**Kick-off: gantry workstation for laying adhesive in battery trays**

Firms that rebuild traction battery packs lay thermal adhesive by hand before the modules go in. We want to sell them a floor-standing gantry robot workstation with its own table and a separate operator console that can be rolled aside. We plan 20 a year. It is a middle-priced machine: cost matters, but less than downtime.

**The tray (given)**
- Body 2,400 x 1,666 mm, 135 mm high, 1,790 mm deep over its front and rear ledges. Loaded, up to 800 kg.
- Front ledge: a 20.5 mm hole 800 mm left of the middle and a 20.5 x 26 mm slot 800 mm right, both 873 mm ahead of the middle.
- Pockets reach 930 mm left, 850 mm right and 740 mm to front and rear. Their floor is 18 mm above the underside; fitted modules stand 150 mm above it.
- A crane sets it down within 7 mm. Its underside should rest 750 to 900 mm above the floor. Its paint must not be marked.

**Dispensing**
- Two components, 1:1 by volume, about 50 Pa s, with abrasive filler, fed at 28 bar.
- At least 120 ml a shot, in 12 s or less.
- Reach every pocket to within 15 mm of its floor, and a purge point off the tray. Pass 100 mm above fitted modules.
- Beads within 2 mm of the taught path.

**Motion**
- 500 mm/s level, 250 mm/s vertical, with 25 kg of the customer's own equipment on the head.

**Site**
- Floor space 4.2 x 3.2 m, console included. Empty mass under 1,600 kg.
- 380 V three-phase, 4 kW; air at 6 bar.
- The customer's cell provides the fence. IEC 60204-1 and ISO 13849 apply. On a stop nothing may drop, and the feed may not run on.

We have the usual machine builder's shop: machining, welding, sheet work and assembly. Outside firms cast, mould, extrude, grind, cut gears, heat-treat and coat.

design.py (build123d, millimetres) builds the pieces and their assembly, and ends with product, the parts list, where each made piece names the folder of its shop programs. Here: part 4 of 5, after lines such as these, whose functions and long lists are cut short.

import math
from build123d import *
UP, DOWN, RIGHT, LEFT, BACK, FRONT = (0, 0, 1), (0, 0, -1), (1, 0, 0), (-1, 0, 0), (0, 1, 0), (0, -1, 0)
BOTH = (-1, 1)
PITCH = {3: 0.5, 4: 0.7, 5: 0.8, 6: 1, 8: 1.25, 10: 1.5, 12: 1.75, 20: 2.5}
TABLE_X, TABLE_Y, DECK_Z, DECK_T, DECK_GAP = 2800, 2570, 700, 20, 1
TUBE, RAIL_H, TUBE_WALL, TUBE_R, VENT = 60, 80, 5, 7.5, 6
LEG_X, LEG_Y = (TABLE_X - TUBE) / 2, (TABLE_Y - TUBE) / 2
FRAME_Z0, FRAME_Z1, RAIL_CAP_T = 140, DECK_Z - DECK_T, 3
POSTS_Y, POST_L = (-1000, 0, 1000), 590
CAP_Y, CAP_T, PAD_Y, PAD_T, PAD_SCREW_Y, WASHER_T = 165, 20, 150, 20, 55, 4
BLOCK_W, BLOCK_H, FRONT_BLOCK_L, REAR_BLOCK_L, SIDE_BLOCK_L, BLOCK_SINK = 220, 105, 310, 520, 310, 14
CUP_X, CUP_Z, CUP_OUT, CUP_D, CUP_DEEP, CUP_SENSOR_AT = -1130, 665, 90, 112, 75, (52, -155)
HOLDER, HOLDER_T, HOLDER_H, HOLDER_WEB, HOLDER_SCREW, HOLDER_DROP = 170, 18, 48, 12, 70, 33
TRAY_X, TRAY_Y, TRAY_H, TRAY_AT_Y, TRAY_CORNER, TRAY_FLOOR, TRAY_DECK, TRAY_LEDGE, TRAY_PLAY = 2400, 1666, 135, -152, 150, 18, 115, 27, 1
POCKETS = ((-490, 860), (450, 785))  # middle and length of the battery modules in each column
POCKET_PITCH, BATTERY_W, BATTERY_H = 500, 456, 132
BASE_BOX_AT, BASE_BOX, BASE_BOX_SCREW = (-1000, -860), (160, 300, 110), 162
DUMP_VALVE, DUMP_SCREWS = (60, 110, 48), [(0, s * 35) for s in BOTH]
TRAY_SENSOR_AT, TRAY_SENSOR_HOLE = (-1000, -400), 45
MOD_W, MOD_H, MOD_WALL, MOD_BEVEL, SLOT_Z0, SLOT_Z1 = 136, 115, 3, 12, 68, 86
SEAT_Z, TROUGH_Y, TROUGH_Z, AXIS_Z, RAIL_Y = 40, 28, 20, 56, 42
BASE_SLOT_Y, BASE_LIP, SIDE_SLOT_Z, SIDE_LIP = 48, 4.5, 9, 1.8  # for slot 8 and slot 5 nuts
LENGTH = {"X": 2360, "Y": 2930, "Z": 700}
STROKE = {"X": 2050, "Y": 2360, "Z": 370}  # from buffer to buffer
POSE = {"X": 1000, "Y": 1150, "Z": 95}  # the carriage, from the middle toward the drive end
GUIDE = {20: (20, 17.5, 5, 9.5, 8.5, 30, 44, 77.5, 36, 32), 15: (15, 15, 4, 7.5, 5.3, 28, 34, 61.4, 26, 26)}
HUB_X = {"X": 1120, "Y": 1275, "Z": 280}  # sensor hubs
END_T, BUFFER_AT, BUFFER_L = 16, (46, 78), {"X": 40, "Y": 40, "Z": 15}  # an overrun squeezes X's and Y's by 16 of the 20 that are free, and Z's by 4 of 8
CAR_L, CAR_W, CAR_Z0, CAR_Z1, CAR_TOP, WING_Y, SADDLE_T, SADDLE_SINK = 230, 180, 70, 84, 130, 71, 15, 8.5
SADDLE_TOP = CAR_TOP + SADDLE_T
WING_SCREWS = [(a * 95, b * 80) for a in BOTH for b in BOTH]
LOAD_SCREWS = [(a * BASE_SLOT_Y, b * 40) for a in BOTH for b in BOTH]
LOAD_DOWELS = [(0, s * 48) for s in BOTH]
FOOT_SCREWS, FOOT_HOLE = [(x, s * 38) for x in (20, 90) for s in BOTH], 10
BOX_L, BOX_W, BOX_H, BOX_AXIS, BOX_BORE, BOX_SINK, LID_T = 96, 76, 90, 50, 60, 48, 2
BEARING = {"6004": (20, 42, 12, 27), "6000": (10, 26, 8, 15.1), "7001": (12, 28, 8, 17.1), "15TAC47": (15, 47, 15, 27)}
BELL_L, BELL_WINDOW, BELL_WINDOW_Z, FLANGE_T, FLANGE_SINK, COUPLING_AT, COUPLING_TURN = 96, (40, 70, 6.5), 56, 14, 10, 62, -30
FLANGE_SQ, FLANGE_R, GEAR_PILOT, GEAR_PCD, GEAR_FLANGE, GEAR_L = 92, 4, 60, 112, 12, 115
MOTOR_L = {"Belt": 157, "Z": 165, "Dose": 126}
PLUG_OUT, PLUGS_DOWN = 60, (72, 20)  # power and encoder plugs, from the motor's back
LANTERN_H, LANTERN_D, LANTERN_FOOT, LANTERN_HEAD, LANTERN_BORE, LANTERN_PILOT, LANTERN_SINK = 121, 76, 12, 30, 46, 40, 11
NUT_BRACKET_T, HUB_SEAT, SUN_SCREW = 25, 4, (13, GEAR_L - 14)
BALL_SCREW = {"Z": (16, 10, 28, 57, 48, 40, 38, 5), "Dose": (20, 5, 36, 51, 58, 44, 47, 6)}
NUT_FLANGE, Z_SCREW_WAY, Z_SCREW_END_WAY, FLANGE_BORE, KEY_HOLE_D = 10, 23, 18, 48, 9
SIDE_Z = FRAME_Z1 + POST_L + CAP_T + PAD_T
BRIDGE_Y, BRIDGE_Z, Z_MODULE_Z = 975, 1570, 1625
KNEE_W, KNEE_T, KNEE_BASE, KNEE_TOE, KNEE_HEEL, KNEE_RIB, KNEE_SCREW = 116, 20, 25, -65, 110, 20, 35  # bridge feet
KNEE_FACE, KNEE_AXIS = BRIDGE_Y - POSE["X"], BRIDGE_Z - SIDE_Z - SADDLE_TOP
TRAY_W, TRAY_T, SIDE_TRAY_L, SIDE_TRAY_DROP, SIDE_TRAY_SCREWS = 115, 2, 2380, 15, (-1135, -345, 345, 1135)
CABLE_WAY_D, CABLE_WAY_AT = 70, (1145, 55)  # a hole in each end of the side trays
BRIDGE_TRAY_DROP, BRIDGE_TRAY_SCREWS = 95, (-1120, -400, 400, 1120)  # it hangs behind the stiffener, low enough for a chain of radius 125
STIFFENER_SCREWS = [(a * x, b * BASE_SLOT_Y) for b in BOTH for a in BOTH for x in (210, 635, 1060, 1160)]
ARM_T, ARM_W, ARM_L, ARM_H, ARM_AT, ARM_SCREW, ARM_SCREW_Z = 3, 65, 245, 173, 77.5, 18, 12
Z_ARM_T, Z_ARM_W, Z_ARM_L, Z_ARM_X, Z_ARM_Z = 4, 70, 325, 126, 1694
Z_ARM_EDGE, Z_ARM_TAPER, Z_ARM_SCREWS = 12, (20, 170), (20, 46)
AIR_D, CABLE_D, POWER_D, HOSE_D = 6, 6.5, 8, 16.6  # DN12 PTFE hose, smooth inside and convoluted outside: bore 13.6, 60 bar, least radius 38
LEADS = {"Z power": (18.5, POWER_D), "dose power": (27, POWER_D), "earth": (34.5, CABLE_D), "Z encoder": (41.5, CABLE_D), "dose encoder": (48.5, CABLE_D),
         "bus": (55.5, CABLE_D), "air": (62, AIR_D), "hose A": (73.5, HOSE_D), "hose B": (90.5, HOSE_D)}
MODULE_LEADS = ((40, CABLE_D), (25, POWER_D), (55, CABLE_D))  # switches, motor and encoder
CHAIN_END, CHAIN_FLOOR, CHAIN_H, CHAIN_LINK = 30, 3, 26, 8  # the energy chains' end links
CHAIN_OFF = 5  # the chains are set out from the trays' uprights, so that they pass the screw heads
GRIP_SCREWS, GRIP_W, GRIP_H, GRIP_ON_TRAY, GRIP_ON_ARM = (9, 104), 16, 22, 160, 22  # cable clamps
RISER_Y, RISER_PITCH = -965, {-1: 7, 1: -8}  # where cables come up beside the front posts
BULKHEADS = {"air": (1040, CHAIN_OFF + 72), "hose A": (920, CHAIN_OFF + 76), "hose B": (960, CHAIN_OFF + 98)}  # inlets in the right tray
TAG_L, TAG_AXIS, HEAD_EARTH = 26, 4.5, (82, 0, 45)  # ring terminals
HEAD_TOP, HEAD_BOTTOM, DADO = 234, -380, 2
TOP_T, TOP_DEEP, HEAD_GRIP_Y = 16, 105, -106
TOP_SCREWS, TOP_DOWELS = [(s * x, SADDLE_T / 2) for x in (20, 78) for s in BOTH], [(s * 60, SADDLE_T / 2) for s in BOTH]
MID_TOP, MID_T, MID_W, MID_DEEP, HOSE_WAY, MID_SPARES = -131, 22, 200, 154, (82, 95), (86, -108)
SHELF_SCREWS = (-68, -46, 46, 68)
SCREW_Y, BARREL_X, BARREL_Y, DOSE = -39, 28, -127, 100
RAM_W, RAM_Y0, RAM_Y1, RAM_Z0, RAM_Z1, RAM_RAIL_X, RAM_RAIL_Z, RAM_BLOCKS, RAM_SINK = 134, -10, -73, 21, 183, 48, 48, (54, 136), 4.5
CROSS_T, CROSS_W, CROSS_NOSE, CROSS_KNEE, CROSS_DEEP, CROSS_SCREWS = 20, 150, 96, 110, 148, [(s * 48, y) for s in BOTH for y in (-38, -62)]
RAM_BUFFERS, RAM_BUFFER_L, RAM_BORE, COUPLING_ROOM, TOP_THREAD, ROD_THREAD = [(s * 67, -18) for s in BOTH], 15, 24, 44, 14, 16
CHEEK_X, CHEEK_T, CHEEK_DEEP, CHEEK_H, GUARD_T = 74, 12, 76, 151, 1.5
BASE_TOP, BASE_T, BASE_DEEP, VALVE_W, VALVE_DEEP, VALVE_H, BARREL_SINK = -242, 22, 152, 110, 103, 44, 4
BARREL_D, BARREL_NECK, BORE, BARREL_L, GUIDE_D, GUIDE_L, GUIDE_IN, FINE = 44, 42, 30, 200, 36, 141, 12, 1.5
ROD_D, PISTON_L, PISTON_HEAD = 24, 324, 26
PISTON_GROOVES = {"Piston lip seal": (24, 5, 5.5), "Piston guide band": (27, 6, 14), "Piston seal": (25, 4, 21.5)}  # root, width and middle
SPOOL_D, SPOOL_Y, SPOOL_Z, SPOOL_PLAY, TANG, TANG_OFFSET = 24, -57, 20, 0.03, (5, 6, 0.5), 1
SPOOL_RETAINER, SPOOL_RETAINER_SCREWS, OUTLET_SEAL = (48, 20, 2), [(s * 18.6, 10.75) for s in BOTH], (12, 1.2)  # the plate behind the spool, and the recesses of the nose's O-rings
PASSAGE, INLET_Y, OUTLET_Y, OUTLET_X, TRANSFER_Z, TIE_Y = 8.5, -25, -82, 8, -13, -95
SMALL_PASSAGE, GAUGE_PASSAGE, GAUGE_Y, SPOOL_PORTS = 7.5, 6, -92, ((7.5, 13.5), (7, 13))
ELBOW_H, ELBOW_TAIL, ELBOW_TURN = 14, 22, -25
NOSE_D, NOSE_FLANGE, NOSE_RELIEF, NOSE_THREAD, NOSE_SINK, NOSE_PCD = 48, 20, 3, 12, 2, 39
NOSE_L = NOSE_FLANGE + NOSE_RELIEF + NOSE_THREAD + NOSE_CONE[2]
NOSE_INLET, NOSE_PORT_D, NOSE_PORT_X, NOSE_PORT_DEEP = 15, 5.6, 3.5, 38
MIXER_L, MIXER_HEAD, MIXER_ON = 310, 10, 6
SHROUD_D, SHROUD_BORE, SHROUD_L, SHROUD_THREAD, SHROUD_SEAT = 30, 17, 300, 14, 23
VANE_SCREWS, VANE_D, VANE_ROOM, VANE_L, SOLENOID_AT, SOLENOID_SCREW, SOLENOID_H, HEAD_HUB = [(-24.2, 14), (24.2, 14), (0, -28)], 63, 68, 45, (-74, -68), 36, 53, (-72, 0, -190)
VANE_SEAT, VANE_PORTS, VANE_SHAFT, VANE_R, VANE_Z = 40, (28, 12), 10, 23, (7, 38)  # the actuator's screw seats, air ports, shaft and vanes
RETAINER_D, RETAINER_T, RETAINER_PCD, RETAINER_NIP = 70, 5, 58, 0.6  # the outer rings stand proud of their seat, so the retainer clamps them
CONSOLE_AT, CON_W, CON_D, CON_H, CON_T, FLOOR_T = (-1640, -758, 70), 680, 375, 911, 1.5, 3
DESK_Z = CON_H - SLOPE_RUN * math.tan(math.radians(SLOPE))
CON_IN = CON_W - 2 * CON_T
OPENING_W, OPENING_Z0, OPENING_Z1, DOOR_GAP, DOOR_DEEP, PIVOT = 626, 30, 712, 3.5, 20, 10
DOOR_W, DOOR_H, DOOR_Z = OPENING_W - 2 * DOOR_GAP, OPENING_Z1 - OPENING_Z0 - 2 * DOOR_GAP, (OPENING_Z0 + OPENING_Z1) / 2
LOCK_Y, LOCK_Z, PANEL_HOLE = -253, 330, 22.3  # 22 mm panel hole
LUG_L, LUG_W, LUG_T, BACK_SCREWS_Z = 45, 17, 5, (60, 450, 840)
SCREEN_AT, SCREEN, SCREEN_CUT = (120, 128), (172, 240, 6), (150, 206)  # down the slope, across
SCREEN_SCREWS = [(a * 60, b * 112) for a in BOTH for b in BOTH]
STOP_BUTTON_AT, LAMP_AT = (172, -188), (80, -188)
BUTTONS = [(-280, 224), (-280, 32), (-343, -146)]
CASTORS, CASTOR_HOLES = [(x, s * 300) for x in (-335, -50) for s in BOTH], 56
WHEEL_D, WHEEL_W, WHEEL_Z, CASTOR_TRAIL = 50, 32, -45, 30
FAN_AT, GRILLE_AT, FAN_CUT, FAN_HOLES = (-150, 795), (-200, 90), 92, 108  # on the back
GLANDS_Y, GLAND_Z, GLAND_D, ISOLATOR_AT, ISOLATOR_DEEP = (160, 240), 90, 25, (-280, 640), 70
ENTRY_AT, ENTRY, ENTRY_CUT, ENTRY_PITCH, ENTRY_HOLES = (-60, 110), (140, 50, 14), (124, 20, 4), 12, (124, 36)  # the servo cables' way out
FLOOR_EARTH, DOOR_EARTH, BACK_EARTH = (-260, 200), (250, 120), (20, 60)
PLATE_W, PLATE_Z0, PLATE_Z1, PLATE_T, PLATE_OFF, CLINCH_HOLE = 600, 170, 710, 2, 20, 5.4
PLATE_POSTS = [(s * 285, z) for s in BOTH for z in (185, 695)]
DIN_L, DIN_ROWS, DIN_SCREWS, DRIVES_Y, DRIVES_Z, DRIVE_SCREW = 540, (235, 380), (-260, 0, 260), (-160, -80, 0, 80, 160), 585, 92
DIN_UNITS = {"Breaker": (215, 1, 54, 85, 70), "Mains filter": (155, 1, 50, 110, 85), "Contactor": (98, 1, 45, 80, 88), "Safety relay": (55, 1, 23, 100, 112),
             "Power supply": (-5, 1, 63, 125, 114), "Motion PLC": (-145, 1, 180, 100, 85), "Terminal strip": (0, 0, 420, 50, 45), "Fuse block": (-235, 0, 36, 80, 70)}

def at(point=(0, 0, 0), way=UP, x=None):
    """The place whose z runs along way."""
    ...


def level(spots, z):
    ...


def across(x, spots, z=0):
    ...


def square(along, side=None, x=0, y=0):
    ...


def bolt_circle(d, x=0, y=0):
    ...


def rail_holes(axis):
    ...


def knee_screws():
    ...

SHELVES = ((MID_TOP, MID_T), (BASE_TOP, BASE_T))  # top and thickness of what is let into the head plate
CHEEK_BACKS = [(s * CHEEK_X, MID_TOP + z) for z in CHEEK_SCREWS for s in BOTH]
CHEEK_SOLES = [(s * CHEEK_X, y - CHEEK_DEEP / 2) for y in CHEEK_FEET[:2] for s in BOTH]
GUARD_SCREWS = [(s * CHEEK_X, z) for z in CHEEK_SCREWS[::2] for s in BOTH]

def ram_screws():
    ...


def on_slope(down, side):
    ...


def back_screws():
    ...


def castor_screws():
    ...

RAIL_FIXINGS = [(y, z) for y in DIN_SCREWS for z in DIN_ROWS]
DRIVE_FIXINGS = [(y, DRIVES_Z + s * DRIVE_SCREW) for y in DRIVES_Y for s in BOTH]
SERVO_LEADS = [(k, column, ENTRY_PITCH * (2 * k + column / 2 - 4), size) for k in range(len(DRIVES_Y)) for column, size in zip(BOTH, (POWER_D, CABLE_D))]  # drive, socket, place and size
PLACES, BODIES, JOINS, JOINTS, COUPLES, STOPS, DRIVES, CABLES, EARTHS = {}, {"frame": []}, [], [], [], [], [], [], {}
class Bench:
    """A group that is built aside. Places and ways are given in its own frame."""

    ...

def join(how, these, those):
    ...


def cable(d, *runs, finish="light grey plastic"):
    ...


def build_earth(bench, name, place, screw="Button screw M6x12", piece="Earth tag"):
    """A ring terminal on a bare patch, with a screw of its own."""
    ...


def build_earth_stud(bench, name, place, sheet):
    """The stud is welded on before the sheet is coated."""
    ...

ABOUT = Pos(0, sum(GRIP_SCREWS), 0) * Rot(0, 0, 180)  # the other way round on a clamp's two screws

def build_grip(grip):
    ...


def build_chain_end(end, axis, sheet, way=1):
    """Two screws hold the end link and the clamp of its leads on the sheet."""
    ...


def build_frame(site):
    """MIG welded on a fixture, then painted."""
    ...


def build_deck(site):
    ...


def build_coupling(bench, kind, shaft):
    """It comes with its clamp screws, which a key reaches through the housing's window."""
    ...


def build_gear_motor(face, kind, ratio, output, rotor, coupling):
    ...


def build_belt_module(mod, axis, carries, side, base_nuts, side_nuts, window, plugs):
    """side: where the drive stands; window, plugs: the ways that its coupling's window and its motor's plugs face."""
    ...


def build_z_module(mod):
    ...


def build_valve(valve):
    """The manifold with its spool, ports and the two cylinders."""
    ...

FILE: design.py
def build_head(head):
    barrels = [(s * BARREL_X, BARREL_Y) for s in BOTH]
    head.dowels(level(TOP_DOWELS, HEAD_TOP - TOP_T), UP, head.one("Head plate"))
    head.one("Sensor hub", at(HEAD_HUB, FRONT, UP), FRONT)
    head.screws("Screw M6x16", [(HEAD_HUB[0], -6, HEAD_HUB[2])], FRONT)
    head.put("Ram rail", [at((s * RAM_RAIL_X, 0, RAM_RAIL_Z), FRONT, UP) for s in BOTH], FRONT)
    head.screws("Screw M4x16", [(s * RAM_RAIL_X, GUIDE[15][4] - GUIDE[15][1], RAM_RAIL_Z + z) for s in BOTH for z in rail_holes("Ram")], FRONT)
    ram = head.at(body="ram")
    ram.put("Ram ball block", [at((s * RAM_RAIL_X, 0, z), FRONT, UP) for s in BOTH for z in RAM_BLOCKS], UP, 250)
    head.joint("dose", "slide", (0, SCREW_Y, RAM_Z0), DOWN, "ram", range=[0, DOSE])
    head.joint("dose screw", "hinge", (0, SCREW_Y, MID_TOP), UP)
    pump, under, width = head.aside("metering unit"), MID_TOP - MID_T, BEARING["15TAC47"][2]
    rings = under - RETAINER_NIP
    pump.at(body="ram").one("Ram", Pos(0, 0, RAM_Z0))
    screw, nut = pump.step([pump.copy("Dose ball screw", Pos(0, SCREW_Y, rings + 2 * width), "dose screw"), pump.copy("Dose ball nut", at((0, SCREW_Y, RAM_Z0), DOWN), "ram")], DOWN)
    pump.at(body="ram").screws("Screw M6x20", level(bolt_circle(BALL_SCREW["Dose"][6], 0, SCREW_Y), RAM_Z0 - NUT_FLANGE), DOWN)
    pump.one("Middle plate", Pos(0, 0, MID_TOP), DOWN)
    for k in (1, 0):
        pump.bearing("15TAC47", Pos(0, SCREW_Y, rings + k * width), screw, "dose screw", DOWN)
    pump.at(body="dose screw").screws("Shaft nut M15", [(0, SCREW_Y, rings)], DOWN)
    pump.one("Bearing retainer", at((0, SCREW_Y, rings), DOWN), DOWN)
    pump.screws("Screw M4x12", level(bolt_circle(RETAINER_PCD, 0, SCREW_Y), rings - RETAINER_T), DOWN)
    for s in BOTH:
        pump.one("Head cheek", Pos(s * CHEEK_X, -CHEEK_DEEP / 2, MID_TOP) * Rot(0, 0, 90 - 90 * s), (s, 0, 0), 50)
    pump.screws("Screw M6x30", level(CHEEK_SOLES, under + 7), DOWN)
    valve = head.at(Pos(0, 0, BASE_TOP)).aside("valve block")
    build_valve(valve)
    pump.take(valve, DOWN, 150)
    pump.screws("Screw M8x70", [(0, TIE_Y, MID_TOP - 9)])  # the tie rod clamps both cylinders on their seals; it is drawn tight once the shelves are on the head plate
    head.take(pump, FRONT, 100)
    head.screws("Screw M6x20", [(x, SADDLE_T - 6.5, top - t / 2) for x in SHELF_SCREWS for top, t in SHELVES], BACK)
    head.screws("Screw M6x20", [(x, SADDLE_T - 6.5, z) for x, z in CHEEK_BACKS], BACK)
    ram.screws("Screw M4x45", [(x, RAM_Y1 + RAM_SINK, z) for x, z in ram_screws()], FRONT)
    guard = head.at(at((0, -CHEEK_DEEP, MID_TOP), FRONT))
    guard.one("Ram guard", way=BACK, travel=400)
    guard.screws("Guard screw", level(GUARD_SCREWS, GUARD_T))
    build_earth(head, "head", at(HEAD_EARTH, FRONT, UP))
    for x, y in barrels:
        piston = ram.at(Pos(x, y, RAM_Z1 - PISTON_L)).aside(f"piston {'AB'[x > 0]}")
        piston.one("Piston")
        for ring, (_, _, z) in PISTON_GROOVES.items():
            piston.in_place(ring, [Pos(0, 0, z)], "opened")
        head.take(piston, UP, 400)
    head.put("Guide lock ring", [Pos(x, y, BASE_TOP - BARREL_SINK + BARREL_L) for x, y in barrels], UP, 300)
    guides = head.put("Rod guide", [Pos(x, y, RAM_Z1 - DOSE - GUIDE_L) for x, y in barrels], UP, 300)
    crosshead = ram.one("Crosshead", Pos(0, 0, RAM_Z1))
    ram.screws("Screw M8x25", level(CROSS_SCREWS + barrels, RAM_Z1 + CROSS_T - 9))
    coupling = build_coupling(head.at(Pos(0, SCREW_Y, HEAD_TOP - 66) * Rot(0, 0, -90), "dose screw"), "Dose", screw)
    top = head.aside("motor plate set")
    top.one("Motor plate", Pos(0, 0, HEAD_TOP))
    buffers = top.screws("Ram buffer", level(RAM_BUFFERS, HEAD_TOP - TOP_T), DOWN)  # close to the head plate, so the ram cannot prise the motor plate off
    head.take(top, UP, 60)
    head.screws("Screw M6x20", level(TOP_SCREWS, HEAD_TOP - 7))
    build_grip(head.at(at((CAR_W / 2, HEAD_GRIP_Y, HEAD_TOP - TOP_T / 2), RIGHT, DOWN)))
    motor = build_gear_motor(head.at(Pos(0, SCREW_Y, HEAD_TOP) * Rot(0, 0, 180)), "Dose", 3, "dose screw", "dose rotor", coupling)
    STOPS.extend([{"joint": "dose", "at": 0, "between": [crosshead, buffers[0]]}, {"joint": "dose", "at": DOSE, "between": [crosshead, guides[0]]}])
    COUPLES.insert(0, {"follows": "dose screw", "drive": "dose", "ratio": 360 / BALL_SCREW["Dose"][1], "between": [screw, nut], "unit": True})
    DRIVES.append({"joint": "dose", "by": motor, "rated": 4000, "peak": 8000, "speed": 10, "brake": True})  # 1.27 N m x 3 x 0.85 on a lead of 5: 28 bar in both cylinders
    outlet = head.at(Pos(*NOSE_AT))
    nose = outlet.aside("nose set")
    nose.one("Mixer nose")
    nose.put("Outlet seal", [Pos(s * OUTLET_X, 0, -OUTLET_SEAL[1] / 2) for s in BOTH], UP, 20)
    outlet.take(nose, DOWN, 150)
    outlet.screws("Screw M4x30", level(bolt_circle(NOSE_PCD), -NOSE_FLANGE), DOWN)
    outlet.one("Static mixer", Pos(0, 0, MIXER_ON - NOSE_L), DOWN, 150)
    outlet.one("Mixer shroud", Pos(0, 0, MIXER_ON - NOSE_L - MIXER_HEAD + SHROUD_SEAT), DOWN, 400)


def build_gantry(site):
    site.joint("X", "slide", (0, POSE["X"], SIDE_Z + CAR_Z0), BACK, "bridge", range=travel("X"))
    BRIDGE.joint("Y", "slide", (POSE["Y"], 0, CAR_Z0), RIGHT, "Z unit", range=travel("Y"))
    Z_MODULE.joint("Z", "slide", (POSE["Z"], 0, CAR_Z0), RIGHT, "head", range=travel("Z"))  # over the tray's rim, its modules and the side stops the controller keeps the nozzle higher
    pad_screws = [spot for y in POSTS_Y for spot in square(2 * PAD_SCREW_Y, 2 * BASE_SLOT_Y, y)]
    site.put("Module pad", [Pos(s * LEG_X, y, SIDE_Z - PAD_T) for s in BOTH for y in POSTS_Y])
    soles = []
    for s, hand in ((-1, "left"), (1, "right")):
        mod = Bench(f"{hand} X", at((s * LEG_X, 0, SIDE_Z), UP, BACK))
        build_belt_module(mod, "X", "bridge", s, [(8, *spot) for spot in pad_screws], [(x, -s) for x in SIDE_TRAY_SCREWS], RIGHT, RIGHT)
        tray = mod.at(Rot(0, 0, 90 + 90 * s) * Pos(0, MOD_W / 2, SIDE_SLOT_Z))
        tray.one(f"{hand.capitalize()} cable tray", way=BACK)
        tray.screws("Button screw M5x8", [(x, TRAY_T, 0) for x in SIDE_TRAY_SCREWS], BACK)
        floor = tray.at(Pos(0, 0, TRAY_T - SIDE_TRAY_DROP))
        floor.in_place("Edge trim", [Pos(s * CABLE_WAY_AT[0], CABLE_WAY_AT[1], -TRAY_T)], "threaded")
        build_chain_end(floor.at(Pos(s * GRIP_ON_TRAY, CHAIN_OFF, 0)), "X", TRAY_T, -s)
        if s > 0:  # the air line and the drum pumps connect from below
            for piece, spot in zip(("Air elbow", "Bulkhead elbow", "Bulkhead elbow"), BULKHEADS.values()):
                floor.one(piece, Pos(*spot) * Rot(0, 0, 180))
            floor.screws("Elbow nut", level(BULKHEADS.values(), -TRAY_T), DOWN)
        car = mod.at(Pos(POSE["X"], 0, CAR_TOP), "bridge")
        saddle = car.aside(f"{hand} saddle")
        plate = saddle.one("Saddle plate")
        if s < 0:  # the right foot floats until the bridge is squared
            saddle.dowels(level(LOAD_DOWELS, SADDLE_T), UP, plate)
        car.take(saddle, UP, 50)
        car.screws("Screw M8x20", level(WING_SCREWS, SADDLE_T - SADDLE_SINK))
        site.take(mod, UP, 100)
        site.at(mod.frame).screws("Heavy washer", level(pad_screws, -PAD_T - CAP_T), DOWN)
        site.at(mod.frame).screws("Screw M8x55", level(pad_screws, -PAD_T - CAP_T - WASHER_T), DOWN)
        soles.append(site.at(car.frame * Pos(0, 0, SADDLE_T), "bridge"))
        soles[-1].one("Bridge foot")
    feet = [(s * LEG_X + u, z - KNEE_AXIS) for s in BOTH for u, z in knee_screws()]
    build_belt_module(BRIDGE, "Y", "Z unit", -1, [(8, *spot) for spot in feet + STIFFENER_SCREWS], [], UP, LEFT)
    BRIDGE.one("Bridge stiffener", at((0, 0, -TUBE / 2), FRONT, LEFT), DOWN)
    BRIDGE.screws("Screw M8x16", level(STIFFENER_SCREWS, -TUBE_WALL), DOWN, 90)
    tray = BRIDGE.at(at((0, BASE_SLOT_Y, -TUBE), FRONT, LEFT))
    tray.one("Bridge cable tray", way=BACK)
    tray.screws("Button screw M6x10", [(x, TRAY_T, 0) for x in BRIDGE_TRAY_SCREWS], BACK)
    build_chain_end(tray.at(Pos(GRIP_ON_TRAY, CHAIN_OFF, TRAY_T - BRIDGE_TRAY_DROP) * ABOUT), "Y", TRAY_T)  # on the bridge the hoses lie next to the module
    site.take(BRIDGE, UP, 200)
    site.at(BRIDGE.frame, "bridge").screws("Heavy washer", level(feet, -KNEE_T), DOWN)
    site.at(BRIDGE.frame, "bridge").screws("Screw M8x35", level(feet, -KNEE_T - WASHER_T), DOWN)
    for sole in soles:  # from above and behind the bridge, once it has been run from end to end and squared
        sole.screws("Heavy washer", level(FOOT_SCREWS, KNEE_BASE))
        sole.screws("Screw M8x45", level(FOOT_SCREWS, KNEE_BASE + WASHER_T))
    for s in BOTH:
        arm = site.at(Pos(s * (LEG_X - KNEE_W / 2), POSE["X"] + ARM_AT, SIDE_Z + SADDLE_TOP + ARM_SCREW_Z) * Rot(0, 0, -90 * s), "bridge")
        arm.one("X cable arm")
        arm.screws("Screw M5x12", [(a * ARM_SCREW, -ARM_T, 0) for a in BOTH], FRONT)
        build_chain_end(arm.at(Pos(-s * GRIP_ON_ARM, (KNEE_W + MOD_W) / 2 + CHAIN_OFF, ARM_H)), "X", ARM_T, -s)
    build_z_module(Z_MODULE)
    saddle = Bench(Z_MODULE.name, BRIDGE.frame * Pos(POSE["Y"], 0, CAR_TOP), "Z unit", Z_MODULE.steps)
    group = saddle.aside("Y saddle")
    group.dowels(level(LOAD_DOWELS, SADDLE_T), UP, group.one("Saddle plate"))
    saddle.take(group, DOWN)
    saddle.screws("Screw M8x18", level(LOAD_SCREWS, SADDLE_SINK), DOWN)
    arm = Bench(Z_MODULE.name, Pos(*Z_AT[:2], Z_ARM_Z), "Z unit", Z_MODULE.steps)
    arm.one("Y cable arm", way=BACK)
    arm.screws("Button screw M6x14", [(BASE_SLOT_Y, Z_ARM_T, z) for z in Z_ARM_SCREWS], BACK)
    build_chain_end(arm.at(Pos(Z_ARM_X, SADDLE_TOP + TUBE + CHAIN_OFF, 0) * ABOUT), "Y", Z_ARM_T)
    site.take(Z_MODULE, FRONT, 300)
    site.at(saddle.frame, "Z unit").screws("Screw M8x20", level(WING_SCREWS, SADDLE_T - SADDLE_SINK))
    build_head(HEAD)
    site.take(HEAD, FRONT, 300)
    site.at(HEAD.frame, "head").screws("Screw M8x20", [(x, SADDLE_SINK, z) for z, x in WING_SCREWS], FRONT)


def travel(axis):
    return [s * STROKE[axis] / 2 - POSE[axis] for s in BOTH]


def build_console(con):
    pivot, inside = (PIVOT - CON_D, DOOR_W / 2 - PIVOT), CON_IN / 2
    floor = con.one("Console floor")
    front = con.one("Console front", at((-CON_D, 0, 0), RIGHT), LEFT, 20)  # TIG welded, ground flush and powder coated
    join("weld", front, [floor, *con.put("Console lug", [at((*pivot, OPENING_Z0), UP, BACK), at((*pivot, OPENING_Z1), DOWN, BACK)], RIGHT, 400)])
    sides = [con.one("Console side", at((0, -inside, 0), FRONT), FRONT, 20), con.one("Console switch side", at((0, CON_W / 2, 0), FRONT), BACK, 20)]
    for (y, _), lug in zip(back_screws(), con.put("Console lug", [at(p, RIGHT, UP) for p in across(-CON_T, back_screws())], RIGHT, 20)):
        join("weld", lug, sides[y > 0])
    catch = con.one("Console lug", at((DOOR_DEEP - CON_D, LUG_L / 2 - inside, LOCK_Z), LEFT, BACK), RIGHT, 400)
    desk = con.one("Console desk")
    join("weld", sides, [floor, front, desk])
    join("weld", catch, sides[0])
    join("weld", desk, front)
    for k, (x, y) in enumerate(CASTORS):
        kind, trail = ("Swivel", CASTOR_TRAIL) if k < 2 else ("Fixed", 0)
        con.step([con.copy(f"{kind} castor", Pos(x, y)), con.copy(f"{kind} castor wheel", Pos(x - trail, y, WHEEL_Z))], DOWN, 20)
    con.screws("Button screw M6x16", level(castor_screws(), -2), DOWN, 80)
    con.screws("Lock nut M6", level(castor_screws(), FLOOR_T), UP, 14)
    build_earth_stud(con, "console", Pos(*FLOOR_EARTH, FLOOR_T), floor)
    screen = con.at(on_slope(*SCREEN_AT))
    join("glue", *screen.unit([("Touchscreen", None), ("Touchscreen glass", None)]))
    screen.screws("Button screw M4x6", level(SCREEN_SCREWS, -CON_T), DOWN)
    stop = con.at(on_slope(*STOP_BUTTON_AT))
    stop.one("Stop guard")
    stop.unit([("Stop button body", None), ("Stop button head", "stop button")], Pos(0, 0, 2))
    stop.joint("stop button", "slide", (0, 0, 39), DOWN, range=[0, 5])
    lamp, buttons = con.at(on_slope(*LAMP_AT)), [con.at(Pos(x, y, DESK_Z)) for x, y in BUTTONS]
    for bench, name in zip([lamp, *buttons], ("Lamp", "Push button", "Push button", "Reset button")):
        bench.unit([(name, None), (f"{name} cap", None)])
    isolator = con.at(at((ISOLATOR_AT[0], CON_W / 2, ISOLATOR_AT[1]), BACK))
    isolator.one("Isolator")
    for bench in (stop, lamp, *buttons, isolator):
        bench.screws("Panel nut", [(0, 0, -CON_T)], DOWN, 50)
    isolator.by_path([isolator.copy("Isolator contacts")], (0, 0, -60), (350, 0, 0))
    con.one("Door washer", Pos(*pivot, OPENING_Z0), LEFT, 100)
    leaf = con.at(body="door")
    door = leaf.one("Console door", Pos(-CON_D, 0, DOOR_Z), LEFT, 100)
    con.screws("Pivot screw", [(*pivot, OPENING_Z0)], UP, 25)
    con.screws("Pivot screw", [(*pivot, OPENING_Z1)], DOWN, 25)
    con.joint("door", "hinge", (*pivot, DOOR_Z), DOWN, range=[0, 106], after={"lock": 90}, holds_by="hand")
    build_earth_stud(leaf, "door", at((CON_T - CON_D, *DOOR_EARTH), RIGHT, UP), door)
    STOPS.append({"joint": "door", "at": 0, "between": [door, catch]})
    lock = leaf.at(at((-CON_D, LOCK_Y, LOCK_Z), LEFT, FRONT))
    barrel = lock.unit([("Lock", None), ("Lock spindle", "lock")])
    lock.screws("Panel nut", [(0, 0, -CON_T)], DOWN)
    lock.at(body="lock").one("Lock tongue", Pos(0, 0, -DOOR_DEEP - LUG_T), DOWN, 400)
    lock.at(body="lock").screws("Button screw M6x10", [(0, 0, -DOOR_DEEP - LUG_T - 3)], DOWN)
    lock.joint("lock", "hinge", (0, 0, 0), UP, range=[0, 90], holds_by=barrel)
    back = con.at(at((-CON_T, 0, 0), RIGHT)).aside("electrical panel")
    build_earth_stud(back, "back", at((*BACK_EARTH, 0), DOWN, BACK), back.one("Console back"))
    for piece, (y, z) in (("Filter fan", FAN_AT), ("Filter grille", GRILLE_AT)):
        back.one(piece, Pos(y, z, CON_T))
        back.screws("Button screw M4x10", level(square(FAN_HOLES, None, y, z), 0), DOWN)
    back.screws("Cable gland", [(y, GLAND_Z, CON_T) for y in GLANDS_Y])
    back.screws("Gland nut", [(y, GLAND_Z, 0) for y in GLANDS_Y], DOWN)
    back.one("Cable entry", Pos(*ENTRY_AT, CON_T))
    back.screws("Button screw M4x10", level(square(*ENTRY_HOLES, *ENTRY_AT), 0), DOWN)
    back.screws("Panel post", level(PLATE_POSTS, 0), DOWN)
    back.screws("Button screw M6x10", level(PLATE_POSTS, CON_T))
    panel = Bench(back.name, PANEL.frame, "frame", back.steps)
    group = panel.aside("backplate set")
    plate = group.one("Backplate")
    join("press", group.screws("Clinch nut", level(RAIL_FIXINGS + DRIVE_FIXINGS, 0), DOWN), plate)
    panel.take(group)
    panel.screws("Button screw M6x10", level(PLATE_POSTS, PLATE_T))
    rails = panel.put("DIN rail", [Pos(0, z, PLATE_T) for z in DIN_ROWS])
    panel.screws("Button screw M4x6", level(RAIL_FIXINGS, PLATE_T + 1))
    for name, (y, row, *_) in DIN_UNITS.items():  # their spring clips also go on and off from the front
        join("clamp", panel.one(name, Pos(y, DIN_ROWS[row], PLATE_T), LEFT, 600), rails[row])
    panel.put("Servo drive", [Pos(y, DRIVES_Z, PLATE_T) for y in DRIVES_Y])
    panel.screws("Button screw M4x10", level(DRIVE_FIXINGS, PLATE_T + 4), UP, 190)
    con.take(back, RIGHT, 220)
    con.screws("Button screw M5x8", across(0, back_screws()), RIGHT)
    wire_console(con, screen, stop, [lamp, *buttons], isolator)


# ---- Cables and hoses

def from_tag(name):
    return EARTHS[name].run([(TAG_L - 4, 0, TAG_AXIS), (TAG_L + 4, 0, TAG_AXIS)])


def to_tag(name):
    return EARTHS[name].run([(TAG_L + 4, 0, TAG_AXIS), (TAG_L - 4, 0, TAG_AXIS)])


def wire_console(con, screen, stop, controls, isolator):
    def terminal(name, end, place=0):
        y, row, _, height, depth = DIN_UNITS[name]
        return (y + 15 * place, DIN_ROWS[row] + end * 0.375 * height, PLATE_T + depth - 18)

    def socket(k, column, row):
        return (DRIVES_Y[k] + 12 * column, DRIVES_Z + 55 * row, PLATE_T + 168)

    def wire(d, a, b, colour):
        out = max(a[2], b[2], 110) + 4 * d + len(CABLES) % 5 * 4
        cable(d, PANEL.run([a, (*a[:2], out), (*b[:2], out), b], 3.3 * d), finish=f"{colour} plastic")

    def lead(d, device, start, end, colour):
        out, top = 215 + len(CABLES) % 5 * 7, min(ISOLATOR_AT[1] + 60, device.point()[2] - CONSOLE_AT[2] - 60)
        cable(d, device.run([start, (*start[:2], start[2] - 5)]), PANEL.run([(end[0], top, out), (*end[:2], out), end], 3.3 * d), finish=f"{colour} plastic")

    lead(7, isolator, (4, 0, -ISOLATOR_DEEP), terminal("Breaker", 1), "black")
    wire(6, terminal("Breaker", -1), terminal("Mains filter", -1), "black")
    wire(6, terminal("Mains filter", 1), terminal("Contactor", 1), "black")
    wire(5, terminal("Mains filter", 1, 1), terminal("Power supply", -1, 0.5), "black")
    wire(6, terminal("Contactor", -1), socket(4, 1, 1), "black")
    wire(5, terminal("Power supply", 1, 0.5), terminal("Fuse block", -1, 0.5), "blue")
    wire(4, terminal("Fuse block", 1, 0.5), terminal("Safety relay", 1), "blue")
    wire(4, terminal("Fuse block", 1, -0.5), terminal("Motion PLC", -1, -5.5), "blue")
    wire(4, terminal("Safety relay", 1), socket(4, 1, 0), "yellow")
    wire(4, terminal("Safety relay", -1), terminal("Contactor", -1, 1), "blue")
    wire(4, terminal("Fuse block", -1, -0.5), socket(0, -1, 1), "blue")
    wire(5, terminal("Motion PLC", 1, 0.5), socket(0, -1, 0), "grey")
    wire(7, terminal("Motion PLC", -1, 0.5), terminal("Terminal strip", 1, -13.5), "blue")
    wire(4, terminal("Safety relay", -1), terminal("Terminal strip", 1, 0.5), "yellow")
    for k in range(1, len(DRIVES_Y)):
        wire(6, socket(k, -1, 1), socket(k - 1, 1, 1), "black")
        wire(5, socket(k - 1, 1, 0), socket(k, -1, 0), "grey")
    for s in BOTH:
        lead(3, stop, (0, 4 * s, -42), terminal("Safety relay", s), "yellow")
    for k, device in enumerate(controls[:3]):
        lead(4, device, (0, 0, -44), terminal("Motion PLC", 1, -1.5 - k), "blue")
    lead(4, controls[3], (0, 0, -44), terminal("Safety relay", 1), "blue")
    lead(5, screen, (0, 20, -36), terminal("Motion PLC", 1, -5.5), "grey")
    lead(4, screen, (0, -20, -36), terminal("Fuse block", 1, -0.5), "blue")
    wire(4, (-FAN_AT[0] - 40, FAN_AT[1] - 40, 40 - PLATE_OFF - CON_T), socket(4, -1, 1), "blue")
    earth = terminal("Terminal strip", -1, -13.5)
    for name, place in (("console", -13.5), ("door", -11.5), ("back", -1.5)):
        end = terminal("Terminal strip", -1, place)
        cable(4, from_tag(name), PANEL.run([(end[0], end[1] - 60, 80), (*end[:2], 80), end], 14), finish="green plastic")
    (trunk, mains), high = GLANDS_Y, FRAME_Z1 - RAIL_H - 10
    for k, column, place, size in SERVO_LEADS:  # unbroken and screened, from each drive to the table's terminal box
        start, x, z = socket(k, column, -1), place - ENTRY_AT[0], ENTRY_AT[1]
        y, low = CONSOLE_AT[1] - x, CONSOLE_AT[2] + z
        cable(size, PANEL.run([start, (*start[:2], 260), (x, z + 80, 260), (x, z, 260), (x, z, -50)]),
              SITE.run([(CONSOLE_AT[0] + 40, y, low), (-1500, y, low), (-1470, y, high), (BASE_BOX_AT[0] - BASE_BOX[0] / 2, y, high)], 60))
    start, y, low = terminal("Terminal strip", -1, -10.5), CONSOLE_AT[1] + trunk, CONSOLE_AT[2] + GLAND_Z
    cable(16, PANEL.run([start, (*start[:2], 100), (-trunk, GLAND_Z, 100), (-trunk, GLAND_Z, -50)], 55),
          SITE.run([(CONSOLE_AT[0] + 40, y, low), (-1500, y, low), (-1470, y, high), (BASE_BOX_AT[0], y, high), (BASE_BOX_AT[0], BASE_BOX_AT[1] + BASE_BOX[1] / 2, high)], 50))
    cable(14, con.run([(200, mains + 420, 8 - CONSOLE_AT[2]), (110, mains + 190, 8 - CONSOLE_AT[2]), (90, mains, GLAND_Z), (ISOLATOR_AT[0], mains, GLAND_Z), (ISOLATOR_AT[0], CON_W / 2 - 55, 500),
                       (ISOLATOR_AT[0], CON_W / 2 - 55, ISOLATOR_AT[1] - 28)], 50), finish="black rubber")
    cable(4, con.run([(-120, mains, GLAND_Z + 6), (-120, mains, GLAND_Z + 60)]), PANEL.run([(earth[0] + 15, earth[1], 60), (earth[0] + 15, *earth[1:])]), finish="green plastic")

def wire_gantry():
    bridge, slide = SITE.at(body="bridge"), SITE.at(body="Z unit")
    under, below_caps, tray_z, wall = FRAME_Z1 - RAIL_H - 12, FRAME_Z1 + POST_L - 18, SIDE_Z + SIDE_SLOT_Z - SIDE_TRAY_DROP + TRAY_T, LEG_X + MOD_W / 2
    arm_z, arm_y, bridge_tray_z = SIDE_Z + SADDLE_TOP + ARM_SCREW_Z + ARM_H, POSE["X"] + ARM_AT + GRIP_ON_ARM, BRIDGE_Z - BASE_SLOT_Y - BRIDGE_TRAY_DROP + TRAY_T
    arm_x, near_lane, far_lane = Z_AT[0] + Z_ARM_X, wall + CHAIN_OFF, BRIDGE_Y + TUBE + CHAIN_OFF + sum(GRIP_SCREWS)
    pulley = {axis: LENGTH[axis] / 2 + END_T + BOX_AXIS for axis in "XY"}
    plugs = [BOX_W / 2 + BELL_L + FLANGE_T + GEAR_L + MOTOR_L["Belt"] - down for down in PLUGS_DOWN]

    def riser(s, x, y):
        return [(BASE_BOX_AT[0] + s * BASE_BOX[0] / 2, y, under), (x, y, under), (x, y, below_caps)]

    def side_chain(x, lift):
        low, high, turn, r = tray_z + lift, arm_z + lift, arm_y + CHAIN_END, (arm_z - tray_z) / 2
        return SITE.run([(x, -GRIP_ON_TRAY - GRIP_W, low), (x, CHAIN_END - GRIP_ON_TRAY, low)]) + bridge.run([(x, turn, low), (x, turn + r, low), (x, turn + r, high), (x, turn, high)], r)

    def bridge_chain(y, lift):
        low, high, turn, r = bridge_tray_z + lift, Z_ARM_Z + lift, arm_x - CHAIN_END, (Z_ARM_Z - bridge_tray_z) / 2
        return bridge.run([(GRIP_ON_TRAY + GRIP_W, y, low), (GRIP_ON_TRAY - CHAIN_END, y, low)]) + slide.run([(turn, y, low), (turn - r, y, low), (turn - r, y, high), (turn, y, high)], r)

    def to_tray(s, k, x):
        y, hole, z = RISER_Y + RISER_PITCH[s] * k, (x + 16 * s, -CABLE_WAY_AT[0]), tray_z + POWER_D
        return SITE.run(riser(s, s * LEG_X + 38, y) + [(hole[0], y, below_caps), (*hole, below_caps), (*hole, z), (x, -1070, z), (x, -880, z)])

    for lane in GRIP_SCREWS:
        for chain in (*[side_chain(s * (near_lane + lane), CHAIN_H / 2) for s in BOTH], bridge_chain(far_lane - lane, CHAIN_H / 2)):
            cable(CHAIN_LINK, chain[1:])
    for s in BOTH:  # the X modules' earth wires, switches and motors
        cable(CABLE_D, SITE.run(riser(s, s * LEG_X + 38, RISER_Y - 42) + [(s * LEG_X + 38, -1060, below_caps)]), to_tag(("left X", "right X")[s > 0]), finish="green plastic")
        for k, (_, size) in enumerate(MODULE_LEADS):
            x, y, hub = s * LEG_X + 38 + 8 * k, RISER_Y + 7 * k + 21, (s * LEG_X - BASE_SLOT_Y, HUB_X["X"] + 18)
            tail = [(x, hub[1], below_caps), (*hub, below_caps), (*hub, SIDE_Z - 14)]
            if k:
                plug, behind = s * (LEG_X - plugs[k - 1]), pulley["X"] + PLUG_OUT + 30 + 8 * k
                tail = [(x, behind, below_caps), (plug, behind, SIDE_Z + AXIS_Z), (plug, pulley["X"] + PLUG_OUT, SIDE_Z + AXIS_Z)]
            cable(size, SITE.run(riser(s, x, y) + tail))
    for k, (lane, size) in enumerate(MODULE_LEADS):  # left chain: Y switches and Y motor
        x, top, hub_x, hub_z = -near_lane - lane, arm_z + CHAIN_FLOOR + size / 2, -HUB_X["Y"] - 18, BRIDGE_Z - BASE_SLOT_Y
        tail = [(x, BRIDGE_Y + 50, top), (hub_x, BRIDGE_Y + 50, top), (hub_x, BRIDGE_Y + 50, hub_z), (hub_x, BRIDGE_Y + 14, hub_z)]
        if k:
            up, y = PLUG_OUT - pulley["Y"] + 18 + 8 * k, BRIDGE_Y - AXIS_Z
            tail = [(x, BRIDGE_Y + 30, top), (up, y, top), (up, y, BRIDGE_Z + plugs[k - 1]), (PLUG_OUT - pulley["Y"], y, BRIDGE_Z + plugs[k - 1])]
        cable(size, to_tray(-1, k, x), side_chain(x, top - arm_z), bridge.run([(x, arm_y, top)] + tail))
    port_z, out, beside, down, below_grip = BASE_TOP + VALVE_H, arm_x + 100, 87, 96, HEAD_TOP - 40

    def through_head_clamp(lane, size, *tail):
        x, y = CAR_W / 2 + size / 2, HEAD_GRIP_Y + lane
        return HEAD.run([(x, y, HEAD_TOP + 5), (x, y, below_grip), *tail], 3.1 * size)

    for k, (lead, (lane, size)) in enumerate(LEADS.items()):  # right chain, bridge chain, and a free bow to the head
        x, y, lift, bend, second = near_lane + lane, far_lane - lane, CHAIN_FLOOR + size / 2, max(25, 3.2 * size), lead.endswith(("encoder", "B"))
        top, low, high, over = arm_z + lift, bridge_tray_z + size / 2, Z_ARM_Z + lift, y - TUBE - CHAIN_OFF - 5
        start = to_tray(1, k, x)
        if lead in BULKHEADS:
            along, inlet, z = -BULKHEADS[lead][0], wall + BULKHEADS[lead][1], tray_z + ELBOW_H
            start = SITE.run([(inlet, along + ELBOW_TAIL, z), (inlet, along + 40, z), (x, along + 100, z), (x, -780, z), (x, -700, tray_z + size / 2), (x, -660, tray_z + size / 2)], 100)
        way, arm = [start, side_chain(x, lift)], [(x, arm_y, top), (x, over, top)]
        if lead == "earth":  # it calls at the bridge, the Z module and the head
            cable(size, *way, bridge.run(arm + [(1285, over, top), (1285, over, 1555), (1288, BRIDGE_Y + 40, 1555)], 20), to_tag("Y"), finish="green plastic")
            way = [from_tag("Y"), bridge.run([(1285, BRIDGE_Y + 25, 1550), (1240, y, low), (1160, y, low)])]
        else:
            way.append(bridge.run(arm + [(1250, over, top), (1240, y, low), (1160, y, low)], bend))
        way.append(bridge_chain(y, lift))
        rise = [(arm_x, y, high), (out, y, high)]
        upright = slide.run(rise + [(out, y, 1850)], bend)
        if lead.startswith("Z"):
            plug_z, plug_y, behind = Z_MODULE_Z + LENGTH["Z"] / 2 + END_T + LANTERN_H + MOTOR_L["Z"] - PLUGS_DOWN[second], Z_AT[1] - AXIS_Z + PLUG_OUT, Z_AT[1] + 30 + 8 * second
            cable(size, *way, slide.run(rise + [(out, y, 1800), (Z_AT[0], behind, 1800), (Z_AT[0], behind, plug_z), (Z_AT[0], plug_y, plug_z)]))
        elif lead.startswith("dose"):
            z, up, level_z = HEAD_TOP + GEAR_L + MOTOR_L["Dose"] - PLUGS_DOWN[second], 8 * second, HEAD_TOP + 32 + 8 * second
            loop = [(150, HEAD_GRIP_Y + lane, below_grip), (150, HEAD_GRIP_Y + lane, level_z), (120, 14, level_z)]
            cable(size, *way, upright, through_head_clamp(lane, size, *loop, (up, 14, level_z), (up, 14, z), (-PLUG_OUT - 26, 14, z), (-PLUG_OUT - 26, SCREW_Y, z), (-PLUG_OUT, SCREW_Y, z)))
        elif lead == "earth":
            cable(size, *way, slide.run(rise + [(out, y, 1790), (Z_AT[0] + 80, Z_AT[1] + 70, 1790)]), to_tag("Z"), finish="green plastic")
            cable(size, from_tag("Z"), slide.run([(Z_AT[0] + 90, Z_AT[1] + 20, 1820), (Z_AT[0] + 170, Z_AT[1] + 20, 1820), (Z_AT[0] + 170, Z_AT[1] + 20, 1850)]),
                  through_head_clamp(lane, size), to_tag("head"), finish="green plastic")
        elif lead == "bus":  # it calls at the Z module's hub and goes on to the head's
            hub = Z_MODULE.point((HUB_X["Z"] - 18, BASE_SLOT_Y, -14))
            cable(size, *way, slide.run(rise + [(out, y, hub[2]), (hub[0], hub[1] + 40, hub[2]), hub]))
            hub[2] += 36
            cable(size, slide.run([hub, (hub[0], hub[1] + 40, hub[2]), (out, y, hub[2]), (out, y, hub[2] + 30)]),
                  through_head_clamp(lane, size, (beside - 5, -46, 140), (beside, -8, -40), (beside, -8, -170), (HEAD_HUB[0] + 13, -8, -170)))
        elif lead == "air":
            tail = [(beside - 5, -39, 140), (down, -8, -40), (down, -8, port_z + 4), (-44, -8, port_z + 4), (SOLENOID_AT[0] + 13, -31, port_z + 4)]
            cable(size, *way, upright, through_head_clamp(lane, size, *tail), finish="white plastic")
        else:
            elbow, slant = BARREL_X * BOTH[second], math.radians(ELBOW_TURN)
            tail = [(elbow + run, INLET_Y + run * math.tan(slant), port_z + ELBOW_H + up) for run, up in ((down - elbow, 5), (ELBOW_TAIL * math.cos(slant), 0))]
            cable(size, *way, upright, through_head_clamp(lane, size, (down, HEAD_GRIP_Y + lane, 120), (down, tail[0][1], -40), *tail), finish="white plastic")
    for k, s in enumerate(BOTH):  # pressure sensors, and the vane actuator's two air tubes
        z, x, y, port = port_z + 30 - 3 * k, VALVE_W / 2 - 3 - 5 * k, -40 - 5 * k, VALVE_W / 2 + VANE_PORTS[k]
        cable(3, HEAD.run([(s * BARREL_X, GAUGE_Y + 9, z), (s * BARREL_X, -58, z), (-45, -58, z), (-45, -8, z - 8), (HEAD_HUB[0] + 13, -8, z - 8)] if k else
                          [(s * BARREL_X - 9, GAUGE_Y, z), (-49, GAUGE_Y, z), (-49, -12, z - 8), (HEAD_HUB[0] + 13, -12, z - 8)], 9.5), finish="black plastic")
        cable(4, HEAD.run([(SOLENOID_AT[0] + 13, y, port_z + 3.5), (x, y, port_z + 3.5), (x, -110, port_z + 3.5), (port, -110, BASE_TOP + SPOOL_Z), (port, SPOOL_Y - VANE_D / 2 - 5, BASE_TOP + SPOOL_Z)], 12.4), finish="black plastic")
    cable(3, HEAD.run([(SOLENOID_AT[0], SOLENOID_AT[1] + SOLENOID_SCREW - 5, -168), (SOLENOID_AT[0], -14, -168)]), finish="black plastic")


def wire_deck():
    """The tray sensor, the cup sensor and the dump valve."""
    x, y = TRAY_SENSOR_AT
    cable(3, SITE.run([(x + 22, y, DECK_Z + 5), (x + TRAY_SENSOR_HOLE, y, DECK_Z + 5), (x + TRAY_SENSOR_HOLE, y, FRAME_Z1 - 20), (x + TRAY_SENSOR_HOLE, BASE_BOX_AT[1] + BASE_BOX[1] / 2, FRAME_Z1 - 20)], 10))
    x, y, high, low = CUP_X + CUP_SENSOR_AT[0] + 4, -TABLE_Y / 2, CUP_Z - HOLDER_T - 4, FRAME_Z1 - RAIL_H - 4
    cable(3, SITE.run([(x, y + CUP_SENSOR_AT[1] + 22, high), (x, y - 122, high), (x + 12, y - 95, high), (x + 12, y - 30, high), (x + 12, y - 30, low), (x + 12, BASE_BOX_AT[1] - BASE_BOX[1] / 2, low)], 10))
    box, coil, z = SITE.at(Pos(*BASE_BOX_AT, FRAME_Z1 - BASE_BOX[2])), DUMP_VALVE[1] / 2 + 40, -DUMP_VALVE[2] / 2
    cable(4, box.run([(0, coil, z), (0, coil + 25, z), (0, coil + 25, 0)], 14), finish="black plastic")


Z_AT = (-POSE["Y"], BRIDGE_Y - SADDLE_TOP, Z_MODULE_Z)
NOSE_AT = (0, OUTLET_Y, BASE_TOP - BASE_T + NOSE_SINK)
SITE, CONSOLE = Bench("site"), Bench("console", Pos(*CONSOLE_AT))
BRIDGE = Bench("Y", at((0, BRIDGE_Y, BRIDGE_Z), FRONT, LEFT), "bridge")
Z_MODULE = Bench("Z", at(Z_AT, FRONT, UP), "Z unit")
HEAD = Bench("head", Pos(Z_AT[0], Z_AT[1] - SADDLE_TOP, Z_MODULE_Z + POSE["Z"]), "head")
PANEL = CONSOLE.at(at((-CON_T - PLATE_OFF, 0, 0), LEFT, FRONT))


def lay_out():
    build_frame(SITE)
    build_deck(SITE)
    build_gantry(SITE)
    build_console(CONSOLE)
    SITE.take(CONSOLE, LEFT, 100)
    wire_gantry()
    wire_deck()
    load = SITE.at(Pos(0, TRAY_AT_Y, DECK_Z + BLOCK_H))
    pockets = [("Long battery module", 0, k) for k in (-1, 0, 1)] + [("Short battery module", 1, 1)]
    tray, *modules = [load.copy("Battery tray")] + [load.copy(piece, Pos(POCKETS[column][0], k * POCKET_PITCH, TRAY_FLOOR)) for piece, column, k in pockets]
    load.by_path([tray], (0, 0, 60), (0, -250, 0), (0, 0, 900))
    join("rests", load.step(modules, UP, 900), tray)
    join("rests", tray, [f"{piece}-{k + 1}" for piece in SUPPORTS for k in range(len(PLACES[piece]))])


def flows():
    """Each component: from its hose into its cylinder, and from there to the mixer."""
    # At 50 Pa s a shot of 141 ml takes 10 s and 25 bar, and the refill through 7 m of hose 14 s. Thicker pastes go slower in proportion:
    # the controller doses at 28 bar at most, and draws back only as fast as both sensors still read 2 bar, so no void forms.
    ways = []
    for s in BOTH:
        hose, cylinder = HEAD.point((s * BARREL_X, INLET_Y, BASE_TOP + VALVE_H)), HEAD.point((s * BARREL_X, BARREL_Y, BASE_TOP - BARREL_SINK - 2))
        mixer = HEAD.point((s * NOSE_PORT_X, OUTLET_Y, NOSE_AT[2] - NOSE_L + 3))
        ways += [{"of": "adhesive", "bar": 28, "in": hose, "out": cylinder, "open": {"valve": 90}, "shut": {"valve": 0}, "bore": 5},
                 {"of": "adhesive", "bar": 28, "in": cylinder, "out": mixer, "open": {"valve": 0}, "shut": {"valve": 90}, "bore": 5}]
    return ways


def copies(piece, shape):
    return [place * shape for place in PLACES[piece]]


# ---- The list of pieces

SUPPORTS = ("Front block", "Rear block", "Side block")
PAINT, SILVER, BLACK = "#d2d0cb paint", "#dcdad5 anodised aluminium", "black paint"


def made(material, finish, *names):
    return {name: {"folder": name.lower().replace(" ", "_"), "material": material, "finish": finish} for name in names}


def bought(name, material, finish, grams, *threads, **more):
    return {"bought": name, "material": material, "finish": finish, "grams": grams, **({"threads": [t for group in threads for t in group]} if threads else {}), **more}


def threads(male, d, spots, z0, z1, pitch=None):
    return [{"male": male, "d": d, "pitch": pitch or PITCH[d], "from": [x, y, z0], "to": [x, y, z1]} for x, y in spots]


def hub_threads(m, length, spots):
    return [{"male": False, "d": m, "pitch": PITCH[m], "from": [-0.75, y, z], "to": [HUB_SEAT - length - 2, y, z]} for y, z in spots]
